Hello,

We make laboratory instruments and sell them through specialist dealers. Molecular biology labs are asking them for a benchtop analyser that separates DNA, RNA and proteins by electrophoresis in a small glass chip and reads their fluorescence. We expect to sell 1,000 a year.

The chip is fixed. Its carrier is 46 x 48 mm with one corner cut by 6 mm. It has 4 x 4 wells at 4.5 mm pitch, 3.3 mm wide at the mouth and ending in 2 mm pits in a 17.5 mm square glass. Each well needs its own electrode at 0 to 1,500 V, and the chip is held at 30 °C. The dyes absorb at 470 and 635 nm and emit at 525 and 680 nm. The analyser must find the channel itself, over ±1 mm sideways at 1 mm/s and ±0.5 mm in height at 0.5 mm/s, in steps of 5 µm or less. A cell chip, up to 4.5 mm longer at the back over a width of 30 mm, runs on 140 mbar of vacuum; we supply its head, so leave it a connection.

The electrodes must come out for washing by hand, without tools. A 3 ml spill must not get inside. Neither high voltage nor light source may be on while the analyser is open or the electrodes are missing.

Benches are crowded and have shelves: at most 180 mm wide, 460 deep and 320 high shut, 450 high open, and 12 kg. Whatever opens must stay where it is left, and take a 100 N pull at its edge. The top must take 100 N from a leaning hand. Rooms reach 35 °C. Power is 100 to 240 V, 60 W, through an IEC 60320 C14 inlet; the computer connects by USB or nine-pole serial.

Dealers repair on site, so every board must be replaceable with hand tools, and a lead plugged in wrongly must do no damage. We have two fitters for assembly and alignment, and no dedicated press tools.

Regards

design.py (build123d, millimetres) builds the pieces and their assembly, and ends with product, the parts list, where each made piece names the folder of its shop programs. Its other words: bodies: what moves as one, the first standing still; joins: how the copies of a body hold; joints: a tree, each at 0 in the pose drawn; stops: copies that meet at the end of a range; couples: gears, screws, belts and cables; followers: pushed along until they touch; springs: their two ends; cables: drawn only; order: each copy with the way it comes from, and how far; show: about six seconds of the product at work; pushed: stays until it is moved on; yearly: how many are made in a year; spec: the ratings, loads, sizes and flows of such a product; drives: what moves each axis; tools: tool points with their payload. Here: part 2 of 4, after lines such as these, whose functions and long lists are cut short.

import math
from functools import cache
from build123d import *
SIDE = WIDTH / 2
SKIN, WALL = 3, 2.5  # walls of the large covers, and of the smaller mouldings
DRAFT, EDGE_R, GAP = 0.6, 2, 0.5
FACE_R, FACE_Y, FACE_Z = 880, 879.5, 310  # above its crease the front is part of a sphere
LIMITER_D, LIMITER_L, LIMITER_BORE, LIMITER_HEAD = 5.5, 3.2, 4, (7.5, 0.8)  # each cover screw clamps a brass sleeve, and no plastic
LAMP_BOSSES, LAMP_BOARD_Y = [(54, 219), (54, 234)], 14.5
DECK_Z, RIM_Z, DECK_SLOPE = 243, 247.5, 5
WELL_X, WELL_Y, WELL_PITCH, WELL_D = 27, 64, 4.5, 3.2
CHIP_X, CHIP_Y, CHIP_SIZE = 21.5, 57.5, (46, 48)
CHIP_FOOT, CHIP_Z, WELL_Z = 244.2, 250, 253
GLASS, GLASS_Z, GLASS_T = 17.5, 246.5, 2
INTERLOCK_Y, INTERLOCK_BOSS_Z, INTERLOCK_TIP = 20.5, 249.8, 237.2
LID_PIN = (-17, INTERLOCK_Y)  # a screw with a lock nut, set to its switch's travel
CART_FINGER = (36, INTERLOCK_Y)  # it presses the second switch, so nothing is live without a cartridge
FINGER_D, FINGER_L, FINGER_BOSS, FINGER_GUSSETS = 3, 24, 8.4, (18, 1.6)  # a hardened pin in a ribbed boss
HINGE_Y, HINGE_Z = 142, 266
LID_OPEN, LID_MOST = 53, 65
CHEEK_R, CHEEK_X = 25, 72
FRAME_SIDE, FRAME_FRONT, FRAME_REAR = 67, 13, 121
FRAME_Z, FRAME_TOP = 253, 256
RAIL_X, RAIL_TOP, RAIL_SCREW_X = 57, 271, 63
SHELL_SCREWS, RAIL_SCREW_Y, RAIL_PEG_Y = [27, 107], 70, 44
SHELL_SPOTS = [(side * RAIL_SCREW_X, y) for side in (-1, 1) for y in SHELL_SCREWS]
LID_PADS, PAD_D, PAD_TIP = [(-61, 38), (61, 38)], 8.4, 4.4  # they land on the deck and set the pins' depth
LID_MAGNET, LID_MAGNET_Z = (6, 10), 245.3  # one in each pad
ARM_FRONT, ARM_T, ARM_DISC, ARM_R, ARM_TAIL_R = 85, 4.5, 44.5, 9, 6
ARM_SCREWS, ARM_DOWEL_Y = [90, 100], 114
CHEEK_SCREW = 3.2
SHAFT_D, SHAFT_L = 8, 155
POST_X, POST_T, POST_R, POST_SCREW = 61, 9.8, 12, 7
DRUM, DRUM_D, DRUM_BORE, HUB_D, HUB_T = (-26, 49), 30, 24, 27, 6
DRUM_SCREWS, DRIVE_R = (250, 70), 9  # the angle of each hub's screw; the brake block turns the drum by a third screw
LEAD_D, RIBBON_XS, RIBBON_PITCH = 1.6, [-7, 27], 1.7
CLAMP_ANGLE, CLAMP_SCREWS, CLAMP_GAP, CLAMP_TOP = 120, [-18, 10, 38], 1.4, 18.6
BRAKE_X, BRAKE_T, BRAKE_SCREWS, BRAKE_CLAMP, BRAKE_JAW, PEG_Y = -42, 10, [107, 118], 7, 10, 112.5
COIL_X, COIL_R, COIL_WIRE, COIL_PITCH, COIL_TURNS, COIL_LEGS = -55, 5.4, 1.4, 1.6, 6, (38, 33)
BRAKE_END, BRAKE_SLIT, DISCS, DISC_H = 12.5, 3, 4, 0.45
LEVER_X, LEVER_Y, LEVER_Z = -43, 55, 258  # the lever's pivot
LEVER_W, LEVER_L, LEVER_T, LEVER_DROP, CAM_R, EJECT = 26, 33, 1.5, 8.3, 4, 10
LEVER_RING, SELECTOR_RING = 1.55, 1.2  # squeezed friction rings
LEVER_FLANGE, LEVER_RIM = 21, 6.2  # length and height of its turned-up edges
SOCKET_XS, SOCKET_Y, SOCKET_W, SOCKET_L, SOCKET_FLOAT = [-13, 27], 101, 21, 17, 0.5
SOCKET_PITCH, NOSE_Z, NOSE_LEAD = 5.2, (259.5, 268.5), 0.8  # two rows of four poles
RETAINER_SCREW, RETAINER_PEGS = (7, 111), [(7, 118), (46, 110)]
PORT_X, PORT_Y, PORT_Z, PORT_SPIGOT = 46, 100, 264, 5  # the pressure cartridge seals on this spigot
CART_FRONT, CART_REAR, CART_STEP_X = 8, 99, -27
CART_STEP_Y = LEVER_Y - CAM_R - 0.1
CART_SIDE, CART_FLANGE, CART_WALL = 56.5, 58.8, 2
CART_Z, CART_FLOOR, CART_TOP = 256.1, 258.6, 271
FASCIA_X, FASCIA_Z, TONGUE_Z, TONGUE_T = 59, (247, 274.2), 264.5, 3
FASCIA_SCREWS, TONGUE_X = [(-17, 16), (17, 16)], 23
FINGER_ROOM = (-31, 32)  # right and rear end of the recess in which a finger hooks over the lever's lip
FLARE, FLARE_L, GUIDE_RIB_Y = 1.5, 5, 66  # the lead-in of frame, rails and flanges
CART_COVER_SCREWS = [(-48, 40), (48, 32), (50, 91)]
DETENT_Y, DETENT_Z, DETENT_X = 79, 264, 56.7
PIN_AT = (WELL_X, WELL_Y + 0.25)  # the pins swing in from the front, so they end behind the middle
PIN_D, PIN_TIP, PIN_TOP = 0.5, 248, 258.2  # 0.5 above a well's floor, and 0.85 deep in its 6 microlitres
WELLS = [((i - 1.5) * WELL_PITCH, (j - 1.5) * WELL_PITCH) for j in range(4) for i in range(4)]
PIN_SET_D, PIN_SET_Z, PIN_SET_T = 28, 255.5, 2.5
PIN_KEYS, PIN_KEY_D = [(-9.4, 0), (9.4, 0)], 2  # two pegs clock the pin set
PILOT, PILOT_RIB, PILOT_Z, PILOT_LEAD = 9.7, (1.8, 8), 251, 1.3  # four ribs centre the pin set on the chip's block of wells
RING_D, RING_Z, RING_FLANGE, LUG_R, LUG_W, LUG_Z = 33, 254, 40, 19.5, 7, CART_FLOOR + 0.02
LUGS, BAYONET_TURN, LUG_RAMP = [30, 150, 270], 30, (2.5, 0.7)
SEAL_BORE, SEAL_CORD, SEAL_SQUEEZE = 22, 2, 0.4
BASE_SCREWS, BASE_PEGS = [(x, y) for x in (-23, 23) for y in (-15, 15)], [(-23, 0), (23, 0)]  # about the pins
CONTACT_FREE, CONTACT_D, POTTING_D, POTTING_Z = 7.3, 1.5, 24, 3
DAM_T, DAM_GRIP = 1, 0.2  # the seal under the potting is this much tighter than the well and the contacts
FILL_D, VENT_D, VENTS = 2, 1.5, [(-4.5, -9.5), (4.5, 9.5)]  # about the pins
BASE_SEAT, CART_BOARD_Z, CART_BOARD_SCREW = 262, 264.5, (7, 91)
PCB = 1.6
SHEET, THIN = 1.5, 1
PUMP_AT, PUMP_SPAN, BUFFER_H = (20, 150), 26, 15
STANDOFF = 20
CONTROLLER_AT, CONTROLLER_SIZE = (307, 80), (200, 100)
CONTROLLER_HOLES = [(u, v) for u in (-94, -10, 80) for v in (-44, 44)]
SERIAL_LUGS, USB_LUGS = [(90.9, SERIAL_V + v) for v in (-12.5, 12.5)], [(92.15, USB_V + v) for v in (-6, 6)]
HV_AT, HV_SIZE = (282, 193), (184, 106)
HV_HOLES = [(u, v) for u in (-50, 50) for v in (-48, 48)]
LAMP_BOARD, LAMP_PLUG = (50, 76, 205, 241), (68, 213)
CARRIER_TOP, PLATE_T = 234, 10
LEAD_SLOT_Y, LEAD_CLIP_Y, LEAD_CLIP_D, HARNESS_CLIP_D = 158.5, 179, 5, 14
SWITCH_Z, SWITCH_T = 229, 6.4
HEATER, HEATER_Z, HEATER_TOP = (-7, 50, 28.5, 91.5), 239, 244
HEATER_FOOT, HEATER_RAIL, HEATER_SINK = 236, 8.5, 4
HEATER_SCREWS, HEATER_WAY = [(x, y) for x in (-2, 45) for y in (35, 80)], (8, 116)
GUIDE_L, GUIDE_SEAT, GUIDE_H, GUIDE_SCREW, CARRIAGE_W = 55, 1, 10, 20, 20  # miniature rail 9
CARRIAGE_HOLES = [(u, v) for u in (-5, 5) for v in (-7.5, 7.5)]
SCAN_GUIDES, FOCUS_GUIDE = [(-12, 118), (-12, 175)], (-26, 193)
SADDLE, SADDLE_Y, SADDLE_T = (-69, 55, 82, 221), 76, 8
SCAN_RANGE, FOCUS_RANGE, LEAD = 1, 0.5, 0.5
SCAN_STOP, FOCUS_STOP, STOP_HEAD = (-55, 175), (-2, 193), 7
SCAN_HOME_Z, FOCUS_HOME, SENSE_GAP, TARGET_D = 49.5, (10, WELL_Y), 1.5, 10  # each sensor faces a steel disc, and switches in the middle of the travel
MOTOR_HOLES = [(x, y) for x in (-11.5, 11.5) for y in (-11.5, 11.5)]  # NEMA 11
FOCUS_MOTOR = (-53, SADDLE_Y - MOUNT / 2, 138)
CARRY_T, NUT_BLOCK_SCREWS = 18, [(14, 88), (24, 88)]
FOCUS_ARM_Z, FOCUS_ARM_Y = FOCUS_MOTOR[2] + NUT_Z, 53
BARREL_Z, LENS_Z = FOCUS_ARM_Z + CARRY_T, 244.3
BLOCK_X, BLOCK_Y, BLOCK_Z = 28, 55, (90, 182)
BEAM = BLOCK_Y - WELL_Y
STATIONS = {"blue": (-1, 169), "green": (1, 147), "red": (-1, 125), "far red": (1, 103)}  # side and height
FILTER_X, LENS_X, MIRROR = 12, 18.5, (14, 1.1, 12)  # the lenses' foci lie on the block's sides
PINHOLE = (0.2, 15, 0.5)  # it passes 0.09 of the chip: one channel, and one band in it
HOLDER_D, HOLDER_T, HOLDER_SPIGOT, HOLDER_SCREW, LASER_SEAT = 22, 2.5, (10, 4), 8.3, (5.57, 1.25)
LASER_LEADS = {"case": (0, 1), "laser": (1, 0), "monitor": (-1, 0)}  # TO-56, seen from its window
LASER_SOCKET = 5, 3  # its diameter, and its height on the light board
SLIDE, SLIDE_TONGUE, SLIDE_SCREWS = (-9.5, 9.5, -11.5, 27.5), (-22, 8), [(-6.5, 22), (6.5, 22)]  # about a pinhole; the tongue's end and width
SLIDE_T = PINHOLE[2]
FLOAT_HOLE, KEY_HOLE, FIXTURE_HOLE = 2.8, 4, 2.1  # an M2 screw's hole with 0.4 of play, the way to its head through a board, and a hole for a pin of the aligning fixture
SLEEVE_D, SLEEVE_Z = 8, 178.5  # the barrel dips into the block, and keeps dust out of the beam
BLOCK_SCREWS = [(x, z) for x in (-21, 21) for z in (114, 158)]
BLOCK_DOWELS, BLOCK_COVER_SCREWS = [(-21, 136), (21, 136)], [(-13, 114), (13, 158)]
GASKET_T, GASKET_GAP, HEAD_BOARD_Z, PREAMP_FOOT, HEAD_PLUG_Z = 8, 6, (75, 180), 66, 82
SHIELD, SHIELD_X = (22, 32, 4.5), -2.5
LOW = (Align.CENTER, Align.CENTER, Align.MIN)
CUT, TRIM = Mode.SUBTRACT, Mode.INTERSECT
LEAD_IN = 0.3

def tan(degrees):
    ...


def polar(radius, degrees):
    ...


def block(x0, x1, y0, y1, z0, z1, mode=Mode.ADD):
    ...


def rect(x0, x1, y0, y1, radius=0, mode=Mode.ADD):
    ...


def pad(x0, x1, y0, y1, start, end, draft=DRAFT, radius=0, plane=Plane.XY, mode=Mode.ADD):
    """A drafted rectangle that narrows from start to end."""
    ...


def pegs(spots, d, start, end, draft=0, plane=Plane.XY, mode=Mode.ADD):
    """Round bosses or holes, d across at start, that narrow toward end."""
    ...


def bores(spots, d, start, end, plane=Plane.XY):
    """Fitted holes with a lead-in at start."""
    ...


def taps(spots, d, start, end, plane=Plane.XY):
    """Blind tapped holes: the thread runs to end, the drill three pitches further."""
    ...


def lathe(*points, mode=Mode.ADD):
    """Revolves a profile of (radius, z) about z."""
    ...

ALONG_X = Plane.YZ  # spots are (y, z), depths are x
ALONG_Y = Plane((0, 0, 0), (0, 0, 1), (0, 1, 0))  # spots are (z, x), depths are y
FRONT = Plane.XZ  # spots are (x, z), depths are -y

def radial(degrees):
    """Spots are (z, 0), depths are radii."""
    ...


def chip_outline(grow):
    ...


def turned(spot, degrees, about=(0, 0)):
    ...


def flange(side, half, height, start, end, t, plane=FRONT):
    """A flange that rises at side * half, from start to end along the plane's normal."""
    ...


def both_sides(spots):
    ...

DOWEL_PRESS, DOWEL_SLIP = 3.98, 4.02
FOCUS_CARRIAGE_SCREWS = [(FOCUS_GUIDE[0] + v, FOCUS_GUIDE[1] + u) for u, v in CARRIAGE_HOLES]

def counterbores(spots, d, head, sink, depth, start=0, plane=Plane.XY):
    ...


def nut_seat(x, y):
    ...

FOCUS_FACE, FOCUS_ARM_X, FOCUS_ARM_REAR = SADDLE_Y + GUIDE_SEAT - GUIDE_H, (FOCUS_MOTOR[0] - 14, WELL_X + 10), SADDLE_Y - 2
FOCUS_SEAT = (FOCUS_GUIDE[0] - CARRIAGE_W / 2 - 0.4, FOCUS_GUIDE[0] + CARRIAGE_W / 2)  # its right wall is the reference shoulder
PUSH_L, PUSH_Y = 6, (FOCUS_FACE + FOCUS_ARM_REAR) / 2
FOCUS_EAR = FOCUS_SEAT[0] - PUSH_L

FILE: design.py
def make_focus_arm():
    """A set screw in its ear presses the shoulder onto the carriage's ground side, before the four screws are drawn tight."""
    (left, right), rear = FOCUS_ARM_X, FOCUS_ARM_REAR
    with BuildPart() as arm:
        with BuildSketch():
            rect(left, right, FOCUS_ARM_Y, rear, 3.2)
            rect(*FOCUS_SEAT, FOCUS_FACE, rear, mode=CUT)
            rect(left, FOCUS_EAR, FOCUS_FACE, rear, mode=CUT)
        extrude(amount=CARRY_T)
        pegs([(PUSH_Y, FOCUS_GUIDE[1] - FOCUS_ARM_Z)], 3, FOCUS_EAR, FOCUS_SEAT[0], plane=ALONG_X, mode=CUT)
        nut_seat(*FOCUS_MOTOR[:2])
        pegs([FOCUS_HOME], 5, 0, CARRY_T, mode=CUT)
        bores([(WELL_X, WELL_Y)], 12, CARRY_T, 0)
        counterbores([(x, z - FOCUS_ARM_Z) for x, z in FOCUS_CARRIAGE_SCREWS], 3.4, 6, 6.5, FOCUS_FACE - FOCUS_ARM_Y, -FOCUS_ARM_Y, FRONT)
        pegs([(FOCUS_STOP[1] - FOCUS_ARM_Z, FOCUS_STOP[0])], STOP_HEAD + 2 * FOCUS_RANGE + 0.2, FOCUS_ARM_Y, rear, plane=ALONG_Y, mode=CUT)
        pegs([(CARRY_T / 2, WELL_X)], 3, FOCUS_ARM_Y, WELL_Y, plane=ALONG_Y, mode=CUT)
    return arm.part


BARREL_TOP, BARREL_SHANK, BARREL_BORE, LENS_SEAT = LENS_Z - BARREL_Z, 16, 5.4, (6.4, 2)
BARREL_NOSE = [(4.7, BARREL_TOP), (5, BARREL_TOP - 0.3), (5, BARREL_TOP - 9), (7, BARREL_TOP - 11), (7, 0)]
BARREL_END = SLEEVE_Z - BARREL_Z
BARREL_FOOT = [(SLEEVE_D / 2 - 0.5, BARREL_END), (SLEEVE_D / 2, BARREL_END + 0.5), (SLEEVE_D / 2, -BARREL_SHANK), (5.5, -BARREL_SHANK), (5.985, 0.5 - BARREL_SHANK), (5.985, 0)]


def make_objective_barrel():
    with BuildPart() as barrel:
        lathe((0, BARREL_END), *BARREL_FOOT, *BARREL_NOSE[::-1], (0, BARREL_TOP))
        pegs([(0, 0)], BARREL_BORE, BARREL_END, BARREL_TOP, mode=CUT)
        pegs([(0, 0)], LENS_SEAT[0], BARREL_TOP, BARREL_TOP - LENS_SEAT[1], mode=CUT)
    return barrel.part


def station_place(side, z):
    """Where a dichroic's coated face crosses the beam; its +y looks toward the light."""
    return Location((0, z, 0), (0, 0, -45 * side))


def board_screws(side):
    return [z for s, z in STATIONS.values() if s != side]


def slide_screws():
    """Of both pinhole slides, across the beam and up the block."""
    return [(x, z + y) for side, z in STATIONS.values() if side > 0 for x, y in SLIDE_SCREWS]


def make_optics_block():
    """The beam runs up along y, BEAM under the face; sources enter from -x, detectors from +x."""
    deep = SADDLE_Y - BLOCK_Y
    with BuildPart() as head:
        block(-BLOCK_X, BLOCK_X, *BLOCK_Z, -deep, 0)
        with BuildSketch():
            for side, z in STATIONS.values():
                with Locations(station_place(side, z) * Location((0, 3.25 - MIRROR[1]))):
                    SlotOverall(21, 6.5)
        extrude(amount=BEAM - MIRROR[2] / 2, mode=CUT)
        pegs([(BEAM, 0)], 7, BLOCK_Z[1], STATIONS["far red"][1] + 4, plane=ALONG_Y, mode=CUT)
        pegs([(BEAM, 0)], SLEEVE_D + 1.5, BLOCK_Z[1], SLEEVE_Z - 1.5, plane=ALONG_Y, mode=CUT)
        pegs([(BEAM, FOCUS_HOME[0] - WELL_X)], TARGET_D + 0.2, BLOCK_Z[1], BLOCK_Z[1] - THIN, plane=ALONG_Y, mode=CUT)
        taps([(STATIONS["red"][1] + side * HOLDER_SCREW, BEAM) for side in (-1, 1)], 2, -BLOCK_X, 4 - BLOCK_X, ALONG_X)
        taps([(z, BEAM - x) for x, z in slide_screws()], 2, BLOCK_X, BLOCK_X - 6, ALONG_X)
        for side, z in STATIONS.values():
            pegs([(z, BEAM)], 7, side * BLOCK_X, side * 2, plane=ALONG_X, mode=CUT)
            pegs([(z, BEAM)], 10.1, side * BLOCK_X, side * FILTER_X, plane=ALONG_X, mode=CUT)
            bores([(z, BEAM)], 12.1, side * BLOCK_X, side * LENS_X, ALONG_X)
        for side in (-1, 1):
            taps([(z, BEAM) for z in board_screws(side)], 3, side * BLOCK_X, side * (BLOCK_X - 7), ALONG_X)
        counterbores(BLOCK_SCREWS, 3.4, 6, 3.5, deep)
        bores(BLOCK_DOWELS, DOWEL_SLIP, -deep, 0)
        taps(BLOCK_COVER_SCREWS, 3, 0, -6.5)
    return head.part


def make_optics_cover():
    with BuildPart() as cover:
        with BuildSketch():
            rect(-17, 17, BLOCK_Z[0] + 1, BLOCK_Z[1] - 0.5, 2)
        extrude(amount=THIN)
        pegs(BLOCK_COVER_SCREWS, 3.4, 0, THIN, mode=CUT)
    return cover.part


HOLDER_HOLES, HOLDER_PINS, HOLDER_BORE = [(0, -HOLDER_SCREW), (0, HOLDER_SCREW)], [(-HOLDER_SCREW, 0), (HOLDER_SCREW, 0)], 4.2


def make_laser_holder():
    """The diode's seat and heat sink. Two pins of a fixture shift it and its board 0.4 each way while the laser is lit; its screws are then tightened through the board."""
    with BuildPart() as holder:
        pegs([(0, 0)], HOLDER_D, 0, HOLDER_T)
        pegs([(0, 0)], HOLDER_SPIGOT[0], 0, -HOLDER_SPIGOT[1])
        pegs([(0, 0)], HOLDER_BORE, HOLDER_T, -HOLDER_SPIGOT[1], mode=CUT)
        bores([(0, 0)], LASER_SEAT[0], HOLDER_T, HOLDER_T - LASER_SEAT[1])
        pegs(HOLDER_HOLES, FLOAT_HOLE, 0, HOLDER_T, mode=CUT)
        pegs(HOLDER_PINS, FIXTURE_HOLE, 0, HOLDER_T, mode=CUT)
    return holder.part


def make_pinhole_slide():
    """Its tongue stands out in front of the preamplifier, and shifts the pinhole 0.4 each way to the peak of its signal; its screws are then tightened through the board."""
    end, wide = SLIDE_TONGUE
    with BuildPart() as slide:
        with BuildSketch() as outline:
            rect(*SLIDE)
            rect(end, 0, -wide / 2, wide / 2)
            fillet(outline.vertices(), 2)
        extrude(amount=SLIDE_T)
        pegs([(0, 0)], PINHOLE[1] + 0.1, 0, SLIDE_T, mode=CUT)
        pegs([(0, SLIDE_SCREWS[0][1])], 7.2, 0, SLIDE_T, mode=CUT)  # round the board's spacer
        pegs(SLIDE_SCREWS, FLOAT_HOLE, 0, SLIDE_T, mode=CUT)
        pegs([(end + 2.5, 0)], FIXTURE_HOLE, 0, SLIDE_T, mode=CUT)
    return slide.part


def make_light_gasket():
    """Drawn free. It sticks to its board, which squeezes it down to the spacers: by a quarter on the block, by nearly a third on a slide."""
    with BuildPart() as gasket:
        with BuildSketch():
            RectangleRounded(18, 22, 2)
            Circle(4.75, mode=CUT)
        extrude(amount=GASKET_T)
    return gasket.part


def make_heater_plate():
    """The floor of the chip pocket. It is screwed from below, and its one opening lies on top of the pedestal that carries the chip's glass."""
    thick, seat, foot = HEATER_TOP - HEATER_Z, GLASS_Z - HEATER_Z, HEATER_FOOT - HEATER_Z
    with BuildPart() as plate:
        with BuildSketch(Plane.XY.offset(foot)):
            rect(*HEATER, 3)
        extrude(amount=thick - foot)
        block(HEATER[0] + HEATER_RAIL, HEATER[1] - HEATER_RAIL, *HEATER[2:], foot, 0, CUT)
        pad(WELL_X - 8.5, WELL_X + 8.5, WELL_Y - 8.5, WELL_Y + 8.5, thick, seat, 0, 1)
        pegs([(WELL_X, WELL_Y)], 8, 0, seat, mode=CUT)
        pegs([(WELL_X, WELL_Y)], 13, 0, seat - 1.2, mode=CUT)
        taps(HEATER_SCREWS, 3, foot, foot + 5)
    return plate.part


# ---- Hinge. Its pieces lie about the axis, in (y, z) of the product.
HINGE_H = HINGE_Z - CARRIER_TOP


def make_hinge_post():
    with BuildPart() as post:
        with BuildSketch():
            Circle(POST_R)
            rect(-POST_R, POST_R, -HINGE_H, 0)
        extrude(amount=POST_T)
        bores([(0, 0)], SHAFT_D + 0.02, POST_T, 0)
        pegs([(0, POST_T / 2)], 4, POST_R, 0, plane=ALONG_X, mode=CUT)
        taps([(POST_T / 2, s * POST_SCREW) for s in (-1, 1)], 4, -HINGE_H, 12 - HINGE_H, ALONG_Y)
        bores([(POST_T / 2, 0)], DOWEL_PRESS, -HINGE_H, 9 - HINGE_H, ALONG_Y)
    return post.part


def make_hinge_arm():
    """Its tail meets the carrier when the lid is fully open."""
    tail = (HINGE_H - ARM_TAIL_R) / math.sin(math.radians(LID_MOST))
    top, flank = SIDE - WALL - FRAME_SIDE, math.degrees(math.acos((ARM_R - ARM_TAIL_R) / tail))
    with BuildPart() as arm:
        with BuildSketch():
            rect(ARM_FRONT - HINGE_Y, 0, -ARM_R, ARM_R, 4)
            rect(-5, 0, -ARM_R, ARM_R)
            Circle(ARM_R)
            with Locations((tail, 0)):
                Circle(ARM_TAIL_R)
            Polygon(*[turned((r, 0), angle, (x, 0)) for r, angle, x in ((ARM_R, -flank, 0), (ARM_TAIL_R, -flank, tail), (ARM_TAIL_R, flank, tail), (ARM_R, flank, 0))], align=None)
        extrude(amount=ARM_T)
        pegs([(0, 0)], ARM_DISC, ARM_T, top)
        bores([(0, 0)], 10, 0, top)
        pegs([(y - HINGE_Y, 0) for y in ARM_SCREWS], 3.4, 0, ARM_T, mode=CUT)
        bores([(ARM_DOWEL_Y - HINGE_Y, 0)], DOWEL_SLIP, 0, ARM_T)
        for side in (-1, 1):
            taps([(CHEEK_X + CHEEK_SCREW - FRAME_SIDE, 0)], 2, side * ARM_DISC / 2, side * (ARM_DISC / 2 - 5), ALONG_Y)
    return arm.part


def make_cable_drum():
    """It turns with the lid, so the leads wind onto it without rubbing."""
    length, r, bore = DRUM[1] - DRUM[0], DRUM_D / 2, DRUM_BORE / 2
    with BuildPart() as drum:
        Cylinder(r, length, align=LOW)
        Cylinder(bore, length, align=LOW, mode=CUT)
        for angle, z in zip(DRUM_SCREWS, (HUB_T / 2, length - HUB_T / 2)):
            pegs([(z, 0)], 2.2, r, bore - 1, plane=radial(angle), mode=CUT)
            pegs([(z, 0)], 4.9, r, r - 1.4, 45, radial(angle), CUT)
        pegs([(x - DRUM[0], 0) for x in CLAMP_SCREWS], 3, r, bore - 1, plane=radial(CLAMP_ANGLE), mode=CUT)
    return drum.part


def make_lead_clamp():
    """It squeezes both ribbons onto the drum, so that no pull reaches the sockets; about the drum's axis"""
    half, foot = 4 * RIBBON_PITCH + 0.2, DRUM_D / 2 - 2
    with BuildPart() as clamp:
        pad(CLAMP_SCREWS[0] - 4, CLAMP_SCREWS[-1] + 4, -5, 5, CLAMP_TOP, foot, 1, 2)
        pegs([(0, 0)], DRUM_D, *DRUM, plane=ALONG_X, mode=CUT)
        for x in RIBBON_XS:
            pegs([(0, 0)], DRUM_D + 2 * CLAMP_GAP, x - half, x + half, plane=ALONG_X, mode=CUT)
        pegs([(x, 0) for x in CLAMP_SCREWS], 3.4, CLAMP_TOP, foot, mode=CUT)
    return clamp.part


HUB_BORE, HUB_SPIGOT, HUB_DRIVE = 10, DRUM_BORE - 0.1, polar(DRIVE_R, DRUM_SCREWS[0] - 180)


def make_drum_hub():
    bore, spigot, rim = HUB_BORE / 2, HUB_SPIGOT / 2, HUB_D / 2
    with BuildPart() as hub:
        lathe((bore, LEAD_IN - HUB_T), (bore + LEAD_IN, -HUB_T), (spigot - 0.5, -HUB_T), (spigot, 0.5 - HUB_T), (spigot, 0), (rim, 0), (rim, HUB_T - 0.5), (rim - 0.5, HUB_T), (bore + LEAD_IN, HUB_T), (bore, HUB_T - LEAD_IN))
        taps([(0, -HUB_T / 2)], 2, spigot, spigot - 4, ALONG_X)
        taps([HUB_DRIVE], 3, HUB_T, HUB_T - 7)
    return hub.part


def make_brake_block():
    """A slit clamp that turns with the lid and rubs on the shaft with 0.75 N m."""
    foot = FRAME_TOP - HINGE_Z
    with BuildPart() as brake:
        with BuildSketch() as outline:
            Polygon((-39, foot), (BRAKE_END, foot), (BRAKE_END, BRAKE_JAW), (-10, BRAKE_JAW), (-17, 5), (-39, 5), align=None)
            fillet([v for v in outline.vertices() if v.X in (-39, BRAKE_END)], 1)
            fillet([v for v in outline.vertices() if -20 < v.X < 0], 4)
            rect(0, BRAKE_END + 1, -BRAKE_SLIT / 2, BRAKE_SLIT / 2, mode=CUT)
        extrude(amount=BRAKE_T)
        bores([(0, 0)], SHAFT_D, BRAKE_T, 0)
        pegs([(PEG_Y - HINGE_Y, 0)], 4, BRAKE_T, 0, mode=CUT)
        pegs([(-DRIVE_R, 0)], 3.4, 0, BRAKE_T, mode=CUT)
        pegs([(-DRIVE_R, 0)], 6, 0, 3.5, mode=CUT)
        pegs([(BRAKE_T / 2, BRAKE_CLAMP)], 4.3, foot, 0, plane=ALONG_Y, mode=CUT)
        pegs([(BRAKE_T / 2, BRAKE_CLAMP)], 4, 0, BRAKE_JAW, plane=ALONG_Y, mode=CUT)
        pegs([(BRAKE_T / 2, y - HINGE_Y) for y in BRAKE_SCREWS], 3, foot, 5, plane=ALONG_Y, mode=CUT)
    return brake.part


COIL_LEG = LID_OPEN - math.degrees(math.asin((COIL_R + COIL_WIRE / 2 + 2) / (HINGE_Y - PEG_Y)))  # slope of the leg under the peg
COIL_ANGLE = 360 * COIL_TURNS + 90 - COIL_LEG
COIL_L = COIL_PITCH * COIL_ANGLE / 360


def make_lid_spring():
    """Closing the lid winds it tighter."""
    with BuildPart() as spring:
        with BuildLine() as path:
            coil = Helix(COIL_PITCH, COIL_L, COIL_R)
        with BuildSketch(Plane(coil @ 0, z_dir=coil % 0)):
            Circle(COIL_WIRE / 2)
        sweep(path=path.line, is_frenet=True)
        for end, leg in zip(spring.faces().filter_by(GeomType.PLANE).sort_by(Axis.Z), COIL_LEGS):
            way = end.normal_at()
            extrude(end, amount=leg, dir=(way.X, way.Y, 0))
    return spring.part


# ---- Inside of the lid
LEVER_EDGES = LEVER_X - LEVER_W / 2, LEVER_X + LEVER_W / 2


def lid_frame_moulding():
    (left, right), root = LEVER_EDGES, LEVER_Y - LEVER_FLANGE - 1.2
    tongue = (left + LEVER_T + LEVER_RING, right - LEVER_T - 0.02)  # the friction ring lies at its left
    float_x, rib, pad_nose = SOCKET_W / 2 + SOCKET_FLOAT, CART_STEP_X - 0.15, 1.8
    with BuildPart() as lugs:
        for x in (tongue[0], tongue[1] - 3):
            pad(x, x + 3, LEVER_Y - 3.6, LEVER_Y + 3.6, FRAME_TOP, LEVER_Z + 4, 0.5)
        with BuildSketch(ALONG_X):
            with Locations((LEVER_Y, LEVER_Z)):
                Circle(3.7)
            rect(LEVER_Y - 4, LEVER_Y + 4, FRAME_Z, LEVER_Z + 1)
        extrude(amount=-FRAME_SIDE, mode=TRIM)
    with BuildPart() as frame:
        with BuildSketch(Plane.XY.offset(FRAME_Z)):
            rect(-FRAME_SIDE, FRAME_SIDE, FRAME_FRONT, FRAME_REAR, 2)
            rect(-5, 56, 0, 91, 12, CUT)  # way of the pin set
            rect(left - 1, right + 1, 0, LEVER_Y - LEVER_L + 2.5, 1, CUT)
            rect(left - 0.6, tongue[0], root, LEVER_Y + LEVER_DROP, 0.8, CUT)
            rect(tongue[1], right + 0.6, root, LEVER_Y + LEVER_DROP, 0.8, CUT)
            rect(left, right, LEVER_Y + 3.6, LEVER_Y + LEVER_DROP, mode=CUT)
            for x in SOCKET_XS:
                rect(x - float_x, x + float_x, SOCKET_Y - 0.2, SOCKET_Y + SOCKET_L + 0.2, mode=CUT)
        extrude(amount=FRAME_TOP - FRAME_Z)
        with BuildSketch(ALONG_X):  # the cartridge rides up this ramp
            Polygon((FRAME_FRONT, FRAME_TOP), (FRAME_FRONT, FRAME_TOP - FLARE), (FRAME_FRONT + FLARE_L, FRAME_TOP), align=None)
        extrude(amount=CART_FLANGE + 0.2, both=True, mode=CUT)
        with BuildSketch(Plane.XY.offset(FRAME_TOP)):  # this rib holds the cartridge's rear against the detent's push
            Polygon((rib - 2.5, GUIDE_RIB_Y), (rib - FLARE, GUIDE_RIB_Y), (rib, GUIDE_RIB_Y + FLARE_L), (rib, CART_REAR), (rib - 2.5, CART_REAR), align=None)
        extrude(amount=3, taper=0.5)
        add(lugs.part)
        block(tongue[1] - LEVER_T, right, LEVER_Y - 5, LEVER_Y + 5, FRAME_Z, FRAME_Z + 1.2, CUT)  # room for the lever's bend
        for x in SOCKET_XS:  # the sockets' ears float here
            block(x - float_x - 2.5, x + float_x + 2.5, SOCKET_Y + 3.8, SOCKET_Y + 13.2, FRAME_Z, FRAME_Z + 1.8, CUT)
        with BuildSketch(Plane.XY.offset(FRAME_Z)) as sole:  # it thickens the tongue and its root, and the flat lever lies on it
            rect(left - 3.5, right + 3.5, LEVER_Y - LEVER_L + 3.2, root - 0.2)
            rect(left + 3.4, right - 3.4, root - 1, LEVER_Y - 6)
            fillet(sole.vertices(), 1.2)
        extrude(amount=LEVER_Z - LEVER_DROP + LEVER_T - FRAME_Z, taper=1)
        pad(-22, -4, 92.5, 94.5, FRAME_Z, FRAME_Z - 2, 1)
        pad(0, 14, CART_REAR, CART_REAR + 2, FRAME_TOP, FRAME_TOP + 3, 0.5)  # the seated cartridge meets it
        pad(PORT_X - 5.5, PORT_X + 5.5, PORT_Y, PORT_Y + 4, FRAME_TOP, PORT_Z + 5.5, 0.5)
        pegs([LID_PIN], 8, FRAME_Z, INTERLOCK_BOSS_Z, 1)
        pegs(LID_PADS, PAD_D, FRAME_Z, DECK_Z + pad_nose, 0.5)
        pegs(LID_PADS, PAD_TIP + 2 * pad_nose, DECK_Z + pad_nose, DECK_Z, 45)
        pegs(LID_PADS, LID_MAGNET[0] + 0.25, FRAME_TOP, LID_MAGNET_Z, 0.5, mode=CUT)
        pegs([RETAINER_SCREW], 6.4, FRAME_TOP, FRAME_TOP + 5, 1)
        pegs(RETAINER_PEGS, 2.4, FRAME_Z, FRAME_Z - SHEET, 1)
        pegs(both_sides([(RAIL_SCREW_X, RAIL_PEG_Y)]), 3, FRAME_TOP, FRAME_TOP + 2.5, 1)
        pegs([LID_PIN], 4, INTERLOCK_BOSS_Z, FRAME_TOP, mode=CUT)
        pegs([RETAINER_SCREW], 2.45, FRAME_Z, FRAME_TOP + 5, 0.5, mode=CUT)
        pegs(SHELL_SPOTS + both_sides([(RAIL_SCREW_X, RAIL_SCREW_Y)]) + [(BRAKE_X + BRAKE_T / 2, y) for y in BRAKE_SCREWS], 3.3, FRAME_Z, FRAME_TOP, mode=CUT)
    return frame.part


def make_lid_frame():
    with BuildPart() as frame:
        add(lid_frame_moulding())
        pegs([(LEVER_Y, LEVER_Z)], 3, *LEVER_EDGES, plane=ALONG_X, mode=CUT)
        pegs([(PORT_Z, PORT_X)], 4.1, PORT_Y - 1, PORT_Y + 5, plane=ALONG_Y, mode=CUT)
    return frame.part


def rail(side):
    """The cartridge's flange slides under its lip."""
    front = CART_FRONT + 1
    with BuildPart() as bar:
        block(side * (RAIL_X - 1), side * FRAME_SIDE, front, FRAME_REAR - 1, FRAME_TOP, RAIL_TOP)
        for x, top in ((RAIL_X, RAIL_TOP), (CART_FLANGE + 0.2, CART_FLOOR + 0.3)):  # lip and groove, each with a flared mouth
            with BuildSketch(Plane.XY.offset(FRAME_TOP)):
                Polygon((0, front), (side * (x + FLARE), front), (side * x, front + FLARE_L), (side * x, FRAME_REAR), (0, FRAME_REAR), align=None)
            extrude(amount=top - FRAME_TOP, mode=CUT)
        pegs([(side * RAIL_SCREW_X, y) for y in SHELL_SCREWS], 3.2, FRAME_TOP, RAIL_TOP, mode=CUT)
        taps([(side * RAIL_SCREW_X, RAIL_SCREW_Y)], 3, FRAME_TOP, FRAME_TOP + 7)
        bores([(side * RAIL_SCREW_X, RAIL_PEG_Y)], 3.1, FRAME_TOP, FRAME_TOP + 4)
        pegs([(y, HINGE_Z) for y in ARM_SCREWS], 3, side * FRAME_SIDE, side * RAIL_X, plane=ALONG_X, mode=CUT)
        bores([(ARM_DOWEL_Y, HINGE_Z)], DOWEL_PRESS, side * FRAME_SIDE, side * RAIL_X, ALONG_X)
        if side > 0:
            pegs([(DETENT_Y, DETENT_Z)], 4, FRAME_SIDE, RAIL_X, plane=ALONG_X, mode=CUT)
    return bar.part


def make_left_rail():
    return rail(-1)


def make_right_rail():
    return rail(1)


def make_release_lever():
    """The pivot lies LEVER_DROP above the origin; the tips of both ears push the cartridge."""
    half, root = LEVER_W / 2, (-LEVER_FLANGE, 1.5)
    with BuildPart() as lever:
        with BuildSketch():
            rect(-half, half, 2 * LEVER_T - LEVER_L, root[0] - 1.5)
            rect(2.6 * LEVER_T - half, half - 2.6 * LEVER_T, root[0] - 1.5, root[1])
            rect(2 * LEVER_T - half, half - 2 * LEVER_T, *root)
        extrude(amount=LEVER_T)
        flange(-1, LEVER_L, LEVER_RIM, -half, half, LEVER_T, ALONG_X)
        for side in (-1, 1):
            flange(side, half, 2 * LEVER_T, -root[1], -root[0], LEVER_T)
        with BuildSketch(ALONG_X.offset(half - LEVER_T), ALONG_X.offset(-half)):
            Polygon((root[0], 2 * LEVER_T), (root[1], 2 * LEVER_T), (root[1], 3.4), (CAM_R, 6.8), (CAM_R, LEVER_DROP + EJECT), (-CAM_R, LEVER_DROP + EJECT), (-CAM_R, LEVER_RIM), (root[0], LEVER_RIM), align=None)
            with Locations((0, LEVER_DROP + EJECT)):
                Circle(CAM_R)
            with Locations((0, LEVER_DROP)):
                Circle(1.65, mode=CUT)
        extrude(amount=LEVER_T)
    return lever.part


def make_socket_retainer():
    with BuildPart() as plate:
        with BuildSketch():
            rect(-29, 52, SOCKET_Y + 2, FRAME_REAR + 4.5, 1.5)
            for x in SOCKET_XS:
                rect(x - SOCKET_W / 2 - SOCKET_FLOAT - 0.1, x + SOCKET_W / 2 + SOCKET_FLOAT + 0.1, SOCKET_Y, SOCKET_Y + SOCKET_L + 0.4, 0.3, CUT)
        extrude(amount=SHEET)
        pegs([RETAINER_SCREW], 3.3, 0, SHEET, mode=CUT)
        pegs(RETAINER_PEGS, 2.6, 0, SHEET, mode=CUT)
    return plate.part


# ---- Cartridge
def about_pins(spots):
    return [(PIN_AT[0] + x, PIN_AT[1] + y) for x, y in spots]

def cartridge_outline(side, inset, front=CART_FRONT + 0.2):
    """An L: the lever stands in its corner. The chamfer at the back leads the detent in."""
    right, rear = side - inset, CART_REAR - inset
    with BuildSketch(mode=Mode.PRIVATE) as outline:
        Polygon((-right, front), (right, front), (right, rear - 3), (right - 1.5, rear), (CART_STEP_X + inset, rear), (CART_STEP_X + inset, CART_STEP_Y - inset), (-right, CART_STEP_Y - inset), align=None)
    return outline.sketch


def make_cartridge_body():
    recess = (CART_WALL - CART_SIDE, FINGER_ROOM[0], 0, FINGER_ROOM[1])
    (spread, rib), finger_top = FINGER_GUSSETS, INTERLOCK_TIP + FINGER_L
    with BuildPart() as gussets:
        for x, y in ((spread, rib), (rib, spread)):
            pad(CART_FINGER[0] - x / 2, CART_FINGER[0] + x / 2, CART_FINGER[1] - y / 2, CART_FINGER[1] + y / 2, CART_Z, INTERLOCK_BOSS_Z, 1)
        pegs([CART_FINGER], spread, CART_Z, INTERLOCK_BOSS_Z, 40, mode=TRIM)
    with BuildPart() as body:
        with BuildSketch(Plane.XY.offset(CART_FLOOR)):
            add(cartridge_outline(CART_SIDE, 0))
            add(cartridge_outline(CART_SIDE, CART_WALL, 0), mode=CUT)
            rect(-CART_SIDE, FINGER_ROOM[0] + CART_WALL, CART_FRONT + 0.2, FINGER_ROOM[1] + CART_WALL)
            rect(*recess, 3, CUT)
            rect(PORT_X - 2.6, PORT_X + 2.6, CART_REAR - 4, CART_REAR + 1, mode=CUT)
            for x in SOCKET_XS:
                rect(x - SOCKET_W / 2 - 0.1, x + SOCKET_W / 2 + 0.1, CART_REAR - 4, CART_REAR + 1, mode=CUT)
        extrude(amount=CART_TOP - CART_FLOOR, taper=0.5)
        pegs([(DETENT_X + 0.45, DETENT_Y)], 2.8, CART_TOP, CART_FLOOR, 0.5, mode=CUT)
        with BuildSketch(Plane.XY.offset(CART_Z)):
            add(cartridge_outline(CART_FLANGE, 0))
            rect(*recess, 3, CUT)
            Polygon((-CART_FLANGE, CART_STEP_Y), (-CART_FLANGE, CART_STEP_Y - FLARE_L), (FLARE - CART_FLANGE, CART_STEP_Y), align=None, mode=CUT)
            with Locations(PIN_AT):
                Circle(RING_D / 2 + 0.3, mode=CUT)
                with PolarLocations(LUG_R - 3, 3, LUGS[0] - BAYONET_TURN + 0.8):
                    Rectangle(6.6, LUG_W + 0.4, mode=CUT)
        extrude(amount=CART_FLOOR - CART_Z)
        for side, end in ((-1, CART_STEP_Y), (1, CART_REAR)):  # both flanges start thin
            with BuildSketch(ALONG_X.offset(side * CART_SIDE)):
                Polygon((end, CART_FLOOR), (end - FLARE_L, CART_FLOOR), (end, CART_FLOOR - FLARE), align=None)
            extrude(amount=side * 3, mode=CUT)
        pegs([CART_FINGER], FINGER_BOSS, CART_Z, INTERLOCK_BOSS_Z, 1)
        pegs([CART_FINGER], 6.5, CART_FLOOR, finger_top + CART_WALL, 1)
        add(gussets.part)
        pegs([CART_FINGER], FINGER_D + 0.25, INTERLOCK_BOSS_Z, finger_top, 0.5, mode=CUT)
        pegs(about_pins(BASE_PEGS), 4, CART_FLOOR, BASE_SEAT, 0.5)
        pegs(about_pins(BASE_PEGS), 2.3, BASE_SEAT, BASE_SEAT + 2, 1)
        pegs([turned((18.6, LUG_W / 2 + 1.2), LUGS[0], PIN_AT), turned((18.6, -LUG_W / 2 - 1.2), LUGS[2] - BAYONET_TURN, PIN_AT)], 2.4, CART_FLOOR, CART_FLOOR + 2, 1)  # the bayonet's stops
        for spots, top in ((about_pins(BASE_SCREWS), BASE_SEAT), ([CART_BOARD_SCREW], CART_BOARD_Z), (FASCIA_SCREWS, TONGUE_Z), (CART_COVER_SCREWS, CART_TOP)):
            pegs(spots, 5, CART_FLOOR, top, 0.5)
            pegs(spots, 1.8, top, max(top - 7, CART_Z), 0.5, mode=CUT)
    return body.part


def make_cartridge_cover():
    with BuildPart() as cover:
        with BuildSketch():
            add(cartridge_outline(CART_SIDE, 0.1))
        extrude(amount=THIN)
        pegs(CART_COVER_SCREWS, 3, 0, THIN, mode=CUT)
    return cover.part


def make_cartridge_front():
    with BuildPart() as fascia:
        with BuildSketch(Plane.XY.offset(FASCIA_Z[0])):
            with Locations((0, FACE_Y)):
                Circle(FACE_R - 1)
            rect(-FASCIA_X, FASCIA_X, -1, CART_FRONT, mode=TRIM)
        extrude(amount=FASCIA_Z[1] - FASCIA_Z[0])
        chamfer(fascia.edges().filter_by(GeomType.CIRCLE).sort_by(Axis.Z)[0], 1.5)
        with BuildSketch(Plane.XY.offset(TONGUE_Z)) as tongue:
            rect(-FASCIA_X, FASCIA_X, CART_FRONT - 1, CART_FRONT)
            rect(-TONGUE_X, TONGUE_X, CART_FRONT - 4, 21, 3)
            fillet([v for v in tongue.vertices() if abs(v.X) < FASCIA_X - 1 and abs(v.Y - CART_FRONT) < 0.01], 5.5)
        extrude(amount=TONGUE_T)
        pegs(FASCIA_SCREWS, 2.5, TONGUE_Z, TONGUE_Z + TONGUE_T, mode=CUT)
    return fascia.part


def make_electrode_base():
    """Guides the spring contacts; its nose faces the pin set on z = 0."""
    seat, top = BASE_SEAT - PIN_TOP, CART_BOARD_Z - PIN_TOP
    spigot, rebate = SEAL_BORE / 2 + 0.1, PIN_SET_Z + PIN_SET_T + SEAL_CORD - SEAL_SQUEEZE - PIN_TOP
    with BuildPart() as base:
        pad(-26.5, 26.5, -19, 19, seat, top, 1, 4)
        pegs([(0, 0)], PIN_SET_D, seat, 0, 1)
        pegs([(0, 0)], POTTING_D, top, POTTING_Z, 1, mode=CUT)
        lathe((spigot - 0.03, 0), (PIN_SET_D, 0), (PIN_SET_D, rebate), (spigot, rebate), mode=CUT)  # the O-ring is stretched on here
        pegs(PIN_KEYS, PIN_KEY_D, 0, -1.3, 0.5)
        pegs(PIN_KEYS, PIN_KEY_D - 0.03, -1.3, -1.6, 45)
        pegs(WELLS, 1.7, 0, POTTING_Z, mode=CUT)
        pegs(BASE_SCREWS, 2.7, seat, top, mode=CUT)
        pegs(BASE_PEGS, 2.5, seat, top, mode=CUT)
    return base.part


def make_contact_seal():
    """Drawn free. It grips the well's wall and every barrel, and keeps the potting from the plungers"""
    with BuildPart() as seal:
        pegs([(0, 0)], POTTING_D + DAM_GRIP, 0, DAM_T)
        pegs(WELLS, CONTACT_D - DAM_GRIP, 0, DAM_T, mode=CUT)
    return seal.part


def make_contact_potting():
    """Poured through the board until it rises in both vents: the contacts stand closer than bare metal may at 1500 V"""
    top = CART_BOARD_Z - PIN_TOP
    with BuildPart() as potting:
        pegs([(0, 0)], POTTING_D, top, POTTING_Z + DAM_T, 1)
        pegs([(0, 0)], FILL_D, top, top + PCB)
        pegs(VENTS, VENT_D, top, top + PCB)
        pegs(WELLS, CONTACT_D, 0, top, mode=CUT)
    return potting.part


def make_pin_carrier():
    """Its ribs slide over the block of wells, and take up the play of chip and cartridge before the pins reach the glass."""
    tip, mouth = PILOT_Z - PIN_SET_Z, PILOT + PILOT_LEAD * tan(30)
    with BuildPart() as carrier:
        with BuildSketch(), PolarLocations(PILOT + PILOT_RIB[0] / 2, 4):
            Rectangle(*PILOT_RIB)
        extrude(amount=tip, taper=0.5)
        pad(-mouth, mouth, -mouth, mouth, tip, tip + PILOT_LEAD, 30, mode=CUT)
        pegs([(0, 0)], PIN_SET_D, 0, PIN_SET_T, 1)
        pegs(WELLS, 3, 0, -1.2, 25)
        pegs(PIN_KEYS, PIN_KEY_D + 0.1, PIN_SET_T, PIN_SET_T - 1.6, 0.5, mode=CUT)
        pegs(WELLS, PIN_D, -1.2, PIN_SET_T, mode=CUT)
    return carrier.part


def make_bayonet_cover():
    """Each lug climbs the cartridge's floor on a ramp, and so squeezes the O-ring."""
    lip, flange_t, lug, half = PIN_SET_Z - RING_Z, 1.9, LUG_Z - RING_Z, LUG_W / 2
    with BuildPart() as one_lug:
        with BuildSketch(ALONG_X.offset(LUG_R)):
            Polygon((-half, lug), (half - LUG_RAMP[0], lug), (half, lug + LUG_RAMP[1]), (half, lug + 1.8), (-half, lug + 1.8), align=None)
        extrude(amount=-5)
    with BuildPart() as cover:
        with BuildSketch():
            Circle(RING_FLANGE / 2)
            with PolarLocations(RING_D / 2 + 3, 3, LUGS[0]):
                Rectangle(8, LUG_W + 1.6, mode=CUT)  # the mould reaches the lugs through these
            with PolarLocations(21, 1, LUGS[1] + 60):
                RectangleRounded(12, 6, 2)  # lever
        extrude(amount=flange_t)
        pegs([(0, 0)], RING_D, 0, lug + 1.8, 0.5)
        with PolarLocations(0, 3, LUGS[0]):
            add(one_lug.part)
        pegs([(0, 0)], PIN_SET_D + 0.6, lug + 1.8, lip, 1, mode=CUT)
        pegs([(0, 0)], PIN_SET_D - 3, 0, lip, mode=CUT)
    return cover.part


# ---- Bare boards
def board(outline, holes, d=3.2):
    with BuildPart() as pcb:
        with BuildSketch():
            rect(*outline, 2)
        extrude(amount=PCB)
        pegs(holes, d, 0, PCB, mode=CUT)
    return pcb.part


def centred(size):
    return -size[0] / 2, size[0] / 2, -size[1] / 2, size[1] / 2


def make_controller_board():
    with BuildPart() as pcb:
        add(board(centred(CONTROLLER_SIZE), CONTROLLER_HOLES + SERIAL_LUGS))
        pegs(USB_LUGS, 2.3, 0, PCB, mode=CUT)
    return pcb.part


def make_high_voltage_board():
    return board(centred(HV_SIZE), HV_HOLES)


LASER_KEYS, LASER_PINS = ([(x, STATIONS["red"][1] + y) for x, y in spots] for spots in (HOLDER_HOLES, HOLDER_PINS))


def make_light_board():
    """Its screw holes are wide, so that it moves with the laser's holder."""
    with BuildPart() as pcb:
        add(board((-11, 16, *HEAD_BOARD_Z), [(0, z) for z in board_screws(-1)], 4))
        pegs(LASER_KEYS, KEY_HOLE, 0, PCB, mode=CUT)
        pegs(LASER_PINS, FIXTURE_HOLE, 0, PCB, mode=CUT)
    return pcb.part


def make_preamplifier_board():
    with BuildPart() as pcb:
        add(board((-16, 11, PREAMP_FOOT, HEAD_BOARD_Z[1]), [(0, z) for z in board_screws(1)]))
        pegs(slide_screws(), KEY_HOLE, 0, PCB, mode=CUT)
    return pcb.part


def make_lamp_board():
    return board(LAMP_BOARD, LAMP_BOSSES, 2.7)


def make_cartridge_board():
    with BuildPart() as pcb:
        with BuildSketch() as outline:
            Polygon((-24.5, 45), (54, 45), (54, 82.5), (40, 96.5), (-24.5, 96.5), align=None)
            fillet(outline.vertices(), 1.5)
        extrude(amount=PCB)
        pegs(about_pins(BASE_SCREWS) + [CART_BOARD_SCREW], 2.7, 0, PCB, mode=CUT)
        pegs([PIN_AT], FILL_D, 0, PCB, mode=CUT)  # for the potting
        pegs(about_pins(VENTS), VENT_D, 0, PCB, mode=CUT)
    return pcb.part


# ---- Standard parts
WASHER_T, LOCK_T, RING_T, CLIP_T, CLIP_LEGS = 0.8, 0.9, 0.75, 1.2, 2.6


@cache
def make_screw(standard, d, length):
    head, high = {"ISO4762": {2: (3.8, 2), 2.5: (4.5, 2.5), 3: (5.5, 3), 4: (7, 4)}, "ISO7045": {2: (4, 1.6), 3: (5.6, 2.4), 4: (8, 3.1)},
                  "TAPPING": {2.2: (4.2, 1.83), 2.9: (5.5, 2.41)}, "ISO10642": {2: (4.5, 0)}, "ISO4026": {3: (3, 0), 4: (4, 0)}}[standard][d]
    r, tip = d / 2, (0.8 * d, 0.4 * d) if standard == "TAPPING" else (0.12 * d, 0.12 * d)
    crown = {"ISO4762": [(r, 0), (head / 2, 0), (head / 2, 0.9 * high), (0.45 * head, high)], "ISO10642": [(r, r - head / 2), (head / 2, 0)], "ISO4026": [(r, 0)]}
    pan = [(r, 0), (head / 2, 0), (head / 2, 0.45 * high), (0.42 * head, 0.8 * high), (0.29 * head, high)]
    with BuildPart() as screw:
        lathe((0, -length), (r - tip[1], -length), (r, tip[0] - length), *crown.get(standard, pan), (0, high))
        with BuildSketch(Plane.XY.offset(high)):
            if standard in crown:
                RegularPolygon(d * (0.4 if high else 0.25), 6, major_radius=False)
            else:
                Rectangle(d, d / 4)
                Rectangle(d / 4, d)
        extrude(amount=-0.5 * d, mode=CUT)
    return screw.part


@cache
def make_nut(d, flats, high):
    with BuildPart() as nut:
        with BuildSketch():
            RegularPolygon(flats / 2, 6, major_radius=False)
            Circle(d / 2, mode=CUT)
        extrude(amount=high)
    return nut.part


@cache
def make_ring(bore, outside, high):
    """Washers, spacers and the coiled pin."""
    with BuildPart() as ring:
        Cylinder(outside / 2, high, align=LOW)
        Cylinder(bore / 2, high, align=LOW, mode=CUT)
    return ring.part


@cache
def make_pin(d, length):
    with BuildPart() as pin:
        Cylinder(d / 2, length, align=LOW)
        chamfer(pin.edges().filter_by(GeomType.CIRCLE), d / 10)
    return pin.part


@cache
def make_magnet(d, high):
    with BuildPart() as magnet:
        Cylinder(d / 2, high, align=LOW)
        chamfer(magnet.edges().filter_by(GeomType.CIRCLE), 0.2)
    return magnet.part


def make_limiter():
    """Its end bears on the chassis, on z = 0."""
    with BuildPart() as limiter:
        pegs([(0, 0)], LIMITER_D, 0, LIMITER_L)
        pegs([(0, 0)], LIMITER_HEAD[0], LIMITER_L, LIMITER_L + LIMITER_HEAD[1])
        pegs([(0, 0)], LIMITER_BORE, 0, LIMITER_L + LIMITER_HEAD[1], mode=CUT)
    return limiter.part


def make_standoff():
    with BuildPart() as standoff:
        Cylinder(3.25, STANDOFF, align=LOW)
        chamfer(standoff.edges().filter_by(GeomType.CIRCLE), 0.44)
        with BuildSketch():
            RegularPolygon(5.5 / 2, 6, major_radius=False, rotation=30)
            Circle(1.5, mode=CUT)
        extrude(amount=STANDOFF, mode=TRIM)
    return standoff.part


def make_insert():
    with BuildPart() as insert:
        lathe((1.5, 0), (2, 0), (2, -4), (1.5, -4))
    return insert.part


def make_grooved_pin():
    with BuildPart() as pin:
        lathe((0, -16), (1.5, -16), (2, -14.8), (2, 0), (3.5, 0), (3, 1.2), (1.7, 2.15), (0, 2.4))
        with PolarLocations(2, 3, -90), Locations(Location((0, 0, -8), 45)):
            Box(0.8, 0.8, 16, mode=CUT)
    return pin.part


@cache
def make_grommet(hole, bore, outside, lip):
    """The sheet lies between z = 0 and -SHEET."""
    with BuildPart() as grommet:
        pegs([(0, 0)], outside, 0, lip)
        pegs([(0, 0)], outside, -SHEET, -SHEET - lip)
        fillet(grommet.edges().filter_by(GeomType.CIRCLE), 0.4 * lip)
        pegs([(0, 0)], hole, 0, -SHEET)
        pegs([(0, 0)], bore, lip, -SHEET - lip, mode=CUT)
    return grommet.part


@cache
def make_clip(d):
    """A P-clip on z = 0; the cable runs along y, and the legs point to +x."""
    loop, bend, end = (d + CLIP_T) / 2, 1 + CLIP_T / 2, d / 2 + 13
    axis, upper = d / 2 + CLIP_T, CLIP_LEGS - CLIP_T / 2
    fall = math.degrees(math.asin((axis - upper - bend) / (loop + bend)))
    knee = polar(loop + bend, fall)[0]
    with BuildPart() as clip:
        with BuildLine(Plane.XZ) as path:
            Line((end, CLIP_T / 2), (0, CLIP_T / 2))
            CenterArc((0, axis), loop, -90, -270 - fall)
            CenterArc((knee, upper + bend), bend, 180 - fall, 90 + fall)
            Line((knee, upper), (end, upper))
        with BuildSketch(Plane((end, 0, CLIP_T / 2), (0, 1, 0), (-1, 0, 0))):
            Rectangle(10, CLIP_T)
        sweep(path=path.line)
        pegs([(end - 5, 0)], 4.4, 0, CLIP_LEGS, mode=CUT)
        fillet(clip.edges().filter_by(Axis.Z).group_by(Axis.X)[-1], 4)
    return clip.part


def make_harness_clip():
    """Leads are pressed in between its two springy lips; they run along y, and its foot points to +x."""
    half = HARNESS_CLIP_D / 2
    with BuildPart() as clip:
        with BuildSketch(FRONT):
            rect(-half - CLIP_T, half + CLIP_T, 0, 2 * (half + CLIP_T), 1.5)
            rect(-half, half, CLIP_T, 2 * half + CLIP_T, 0.5, CUT)
            rect(-1, 1, half, 3 * half, mode=CUT)
            rect(half, half + 13, 0, CLIP_LEGS)
        extrude(amount=5, both=True)
        pegs([(half + 8, 0)], 4.4, 0, CLIP_LEGS, mode=CUT)
    return clip.part


def make_clinch_nut():
    with BuildPart() as nut:
        lathe((1.5, -0.9), (2.1, -0.9), (2.1, 0), (3.15, 0), (3.15, 1.5), (1.5, 1.5))
    return nut.part


def make_rivet():
    """A blind rivet as set in two sheets."""
    back = -2 * SHEET
    with BuildPart() as rivet:
        lathe((1, 1.3), (2.2, 1.05), (3.35, 0.45), (3.35, 0), (1.6, 0), (1.6, back), (2.3, back - 0.3), (2.3, back - 1.4), (1.7, back - 3.2), (1, back - 3.2))
    return rivet.part


def make_foot():
    with BuildPart() as foot:
        lathe((1.65, 0), (7.5, 0), (6.4, -7.2), (5.6, -8), (3.4, -8), (3.4, -2.2), (1.65, -2.2))
    return foot.part


def make_bush():
    with BuildPart() as bush:
        lathe((4.03, 1), (7.5, 1), (7.5, 0), (5, 0), (5, -8.2), (4.55, -9), (4.03, -9))
    return bush.part


def make_disc_spring():
    """Drawn squeezed by 0.15."""
    with BuildPart() as disc:
        lathe((4, 0), (4, 0.4), (2.1, DISC_H), (2.1, DISC_H - 0.4))
    return disc.part


def make_o_ring(bore, cord):
    with BuildPart() as ring:
        Torus((bore + cord) / 2, cord / 2)
    return ring.part


def make_plunger_body():
    with BuildPart() as body:
        lathe((0, -9), (1.7, -9), (2, -8.7), (2, -0.3), (1.7, 0), (1.24, 0), (1.24, -0.15), (1.3, -0.15), (1.3, -5.5), (0, -5.5))
        block(-3, 3, -0.3, 0.3, -9, -8.3, CUT)
    return body.part


def make_plunger_ball():
    with BuildPart() as ball:
        with Locations((0, 0, -0.45)):
            Sphere(1.25)
    return ball.part


def make_buffer():
    with BuildPart() as buffer:
        Cylinder(7.5, BUFFER_H, align=LOW)
        pegs([(0, 0)], 4, 0, 4, mode=CUT)
        pegs([(0, 0)], 4, BUFFER_H, BUFFER_H - 4, mode=CUT)
    return buffer.part


def make_ring_terminal():
    with BuildPart() as terminal:
        with BuildSketch():
            Circle(4)
            rect(0, 7, -1.4, 1.4)
            Circle(2.15, mode=CUT)
        extrude(amount=RING_T)
        pegs([(0, 2.15)], 4.3, 6.2, 17, plane=ALONG_X)
    return terminal.part


def make_hose_barb():
    with BuildPart() as barb:
        lathe((0.75, -4 - PORT_SPIGOT), (1.4, -4 - PORT_SPIGOT), (2, -3 - PORT_SPIGOT), (2, 0), (3.2, 0), (3.2, 1.5), (1.3, 1.5), (1.3, 6), (1.7, 6), (1.2, 9), (0.75, 9))
    return barb.part


# ---- Bought units
def make_motor():
    """NEMA 11; its leads leave toward +x."""
    with BuildPart() as motor:
        block(-14, 14, -14, 14, -32, 0)
        chamfer(motor.edges().filter_by(Axis.Z), 2.5)
        pegs([(0, 0)], 22, 0, 2)
        pegs([(0, 0)], 5.2, 2, -5, mode=CUT)
        pegs(MOTOR_HOLES, 2.5, 0, -2.5, mode=CUT)
        block(14, 16, -3, 3, -29.5, -25)
    return motor.part


def make_motor_shaft():
    with BuildPart() as shaft:
        lathe((0, -4.8), (2.5, -4.8), (2.5, 19.7), (2.2, 20), (0, 20))
    return shaft.part


def guide_section(play):
    wide, waist = 4.5 + play, 3.7 + play
    half = [(wide, -play), (wide, 2.9), (waist, 3.8), (waist, 4.4), (wide, 5.2), (wide, 6.5 + play)]
    with BuildSketch(ALONG_X, mode=Mode.PRIVATE) as section:
        Polygon(*half, *[(-y, z) for y, z in half[::-1]], align=None)
    return section.sketch


def make_guide_rail():
    with BuildPart() as bar:
        extrude(guide_section(0), amount=GUIDE_L / 2, both=True)
        counterbores([(k * GUIDE_SCREW, 0) for k in (-1, 0, 1)], 3.5, 6, 3.5, 6.5, 6.5)
    return bar.part


def make_guide_carriage():
    with BuildPart() as carriage:
        block(-9.45, 9.45, -CARRIAGE_W / 2, CARRIAGE_W / 2, 2, GUIDE_H)
        block(-14.45, 14.45, -9.7, 9.7, 2, GUIDE_H - 0.4)
        extrude(guide_section(0.05), amount=15, both=True, mode=CUT)
        pegs(CARRIAGE_HOLES, 3, GUIDE_H, GUIDE_H - 3, mode=CUT)
    return carriage.part


SENSOR_L = 25


def make_home_sensor():
    with BuildPart() as sensor:
        lathe((0, 0), (2.2, 0), (2.5, -0.3), (2.5, -SENSOR_L), (0, -SENSOR_L))
    return sensor.part


SWITCH_HINGE, SWITCH_TERMINALS = (-8.6, 7.6, SWITCH_T / 2), [-8, 0.8, 8]


def make_lid_switch():
    with BuildPart() as case:
        block(-9.9, 9.9, -2.9, 7.3, 0, SWITCH_T)
        pegs([(-4.75, 0), (4.75, 0)], 2.35, 0, SWITCH_T, mode=CUT)
        pegs([SWITCH_HINGE[:2]], 1.3, 1.3, 5.1, mode=CUT)
        for x in SWITCH_TERMINALS:
            block(x - 0.25, x + 0.25, -9.3, -2.9, 1.6, 4.8)
    return case.part


def make_switch_lever():
    with BuildPart() as lever:
        with Locations(Location(SWITCH_HINGE, (0, 0, 12.5))):
            Cylinder(0.6, 3.6)
            with Locations((8, 0, 0)):
                Box(16, 0.3, 3.6)
    return lever.part


@cache
def make_lens(d, cap):
    """Moulded asphere; its rim seats on z = 0 and its dome points to -z."""
    with BuildPart() as lens:
        with BuildSketch(Plane.XZ):
            with BuildLine():
                Polyline((0, -cap), (0, 2), (d / 2, 2), (d / 2, 0), (0.41 * d, 0))
                TangentArc((0, -cap), (0.41 * d, 0), tangent=(1, 0))
            make_face()
        revolve(axis=Axis.Z)
    return lens.part


def make_filter():
    with BuildPart() as glass:
        Cylinder(5, 2, align=LOW)
    return glass.part


def make_mirror():
    with BuildPart() as glass:
        block(-MIRROR[0] / 2, MIRROR[0] / 2, -MIRROR[1], 0, -MIRROR[2] / 2, MIRROR[2] / 2)
    return glass.part


WELLS_ON_CHIP = [(WELL_X - CHIP_X + x, WELL_Y - CHIP_Y + y) for x, y in WELLS]


def make_chip_carrier():
    top, roof = CHIP_Z - CHIP_FOOT, GLASS_Z + GLASS_T - CHIP_FOOT
    with BuildPart() as carrier:
        extrude(chip_outline(0), amount=top, taper=1)
        extrude(chip_outline(-1.3), amount=roof, taper=1, mode=CUT)
        pegs(WELLS_ON_CHIP, 5.2, top, WELL_Z - CHIP_FOOT, 1)
        pegs(WELLS_ON_CHIP, WELL_D + 0.1, WELL_Z - CHIP_FOOT, roof, DRAFT, mode=CUT)
    return carrier.part


def make_chip_glass():
    with BuildPart() as glass:
        Box(GLASS, GLASS, GLASS_T, align=LOW)
        pegs(WELLS, 2, GLASS_T, GLASS_T / 2, mode=CUT)
    return glass.part


def make_blue_led():
    with BuildPart() as led:
        lathe((0, 0), (2.9, 0), (2.9, 1), (2.5, 1), (2.5, 6.1), (0, 6.1))
        with Locations((0, 0, 6.1)):
            Sphere(2.5)
    return led.part


def make_photodiode():
    with BuildPart() as can:
        lathe((0, 0), (4.6, 0), (4.6, 1), (4.1, 1), (4.1, 3.2), (0, 3.2))
    return can.part


def make_laser_diode():
    """TO-56, with the face of its rim on z = 0; it shines toward -z, and its leads reach into the board's socket."""
    with BuildPart() as diode:
        lathe((0, 1), (2.8, 1), (2.8, 0.2), (2.6, 0), (1.8, 0), (1.8, -2.5), (0, -2.5))
        pegs(LASER_LEADS.values(), 0.45, 1, GASKET_GAP - HOLDER_T + LASER_SEAT[1] - 0.5)
    return diode.part


def make_laser_socket():
    """The light board is pulled off the laser's leads, and the laser stays aligned in its holder."""
    with BuildPart() as socket:
        pegs([(0, 0)], LASER_SOCKET[0], 0, LASER_SOCKET[1])
        pegs(LASER_LEADS.values(), 0.6, 0, LASER_SOCKET[1], mode=CUT)
    return socket.part


def make_shield_can():
    with BuildPart() as can:
        Box(*SHIELD, align=LOW)
        Box(SHIELD[0] - 0.6, SHIELD[1] - 0.6, SHIELD[2] - 0.3, align=LOW, mode=CUT)
    return can.part


def make_foil_heater():
    with BuildPart() as foil:
        block(-19, 19, -10, 10, -0.3, 0)
        block(-18, -9, 3, 10, -3.8, -0.3)  # thermistor, thermal fuse and the leads' joint
    return foil.part


def make_electrode():
    with BuildPart() as wire:
        Cylinder(PIN_D / 2, PIN_TOP - PIN_TIP, align=LOW)
    return wire.part


def make_spring_contact():
    """Drawn at its working height, pressed in by 1 of its 1.5 of stroke."""
    with BuildPart() as contact:
        lathe((0, 0), (0.45, 0), (0.45, 0.8), (CONTACT_D / 2, 0.8), (CONTACT_D / 2, CART_BOARD_Z - PIN_TOP), (0, CART_BOARD_Z - PIN_TOP))
    return contact.part


def make_lid_socket():
    """It lies on the retainer, and rises or shifts to meet the plug."""
    half, foot, low, high = SOCKET_W / 2, FRAME_Z - 1.6, NOSE_Z[0] - 0.3, NOSE_Z[1] + 0.1
    with BuildPart() as socket:
        block(-half, half, 0, SOCKET_L, foot, NOSE_Z[1] + 2)
        block(-half - 2.5, half + 2.5, 4, 13, FRAME_Z, FRAME_Z + 1.4)
        block(-9.3, 9.3, 0, 9, low, high, CUT)
        pad(-9.3 - NOSE_LEAD, 9.3 + NOSE_LEAD, low - NOSE_LEAD, high + NOSE_LEAD, 0, -NOSE_LEAD, 45, plane=FRONT, mode=CUT)
        block(-half, half, SOCKET_L / 2 - 0.4, SOCKET_L / 2 + 0.4, foot, foot + 0.6, CUT)  # seam of its two shells
    return socket.part
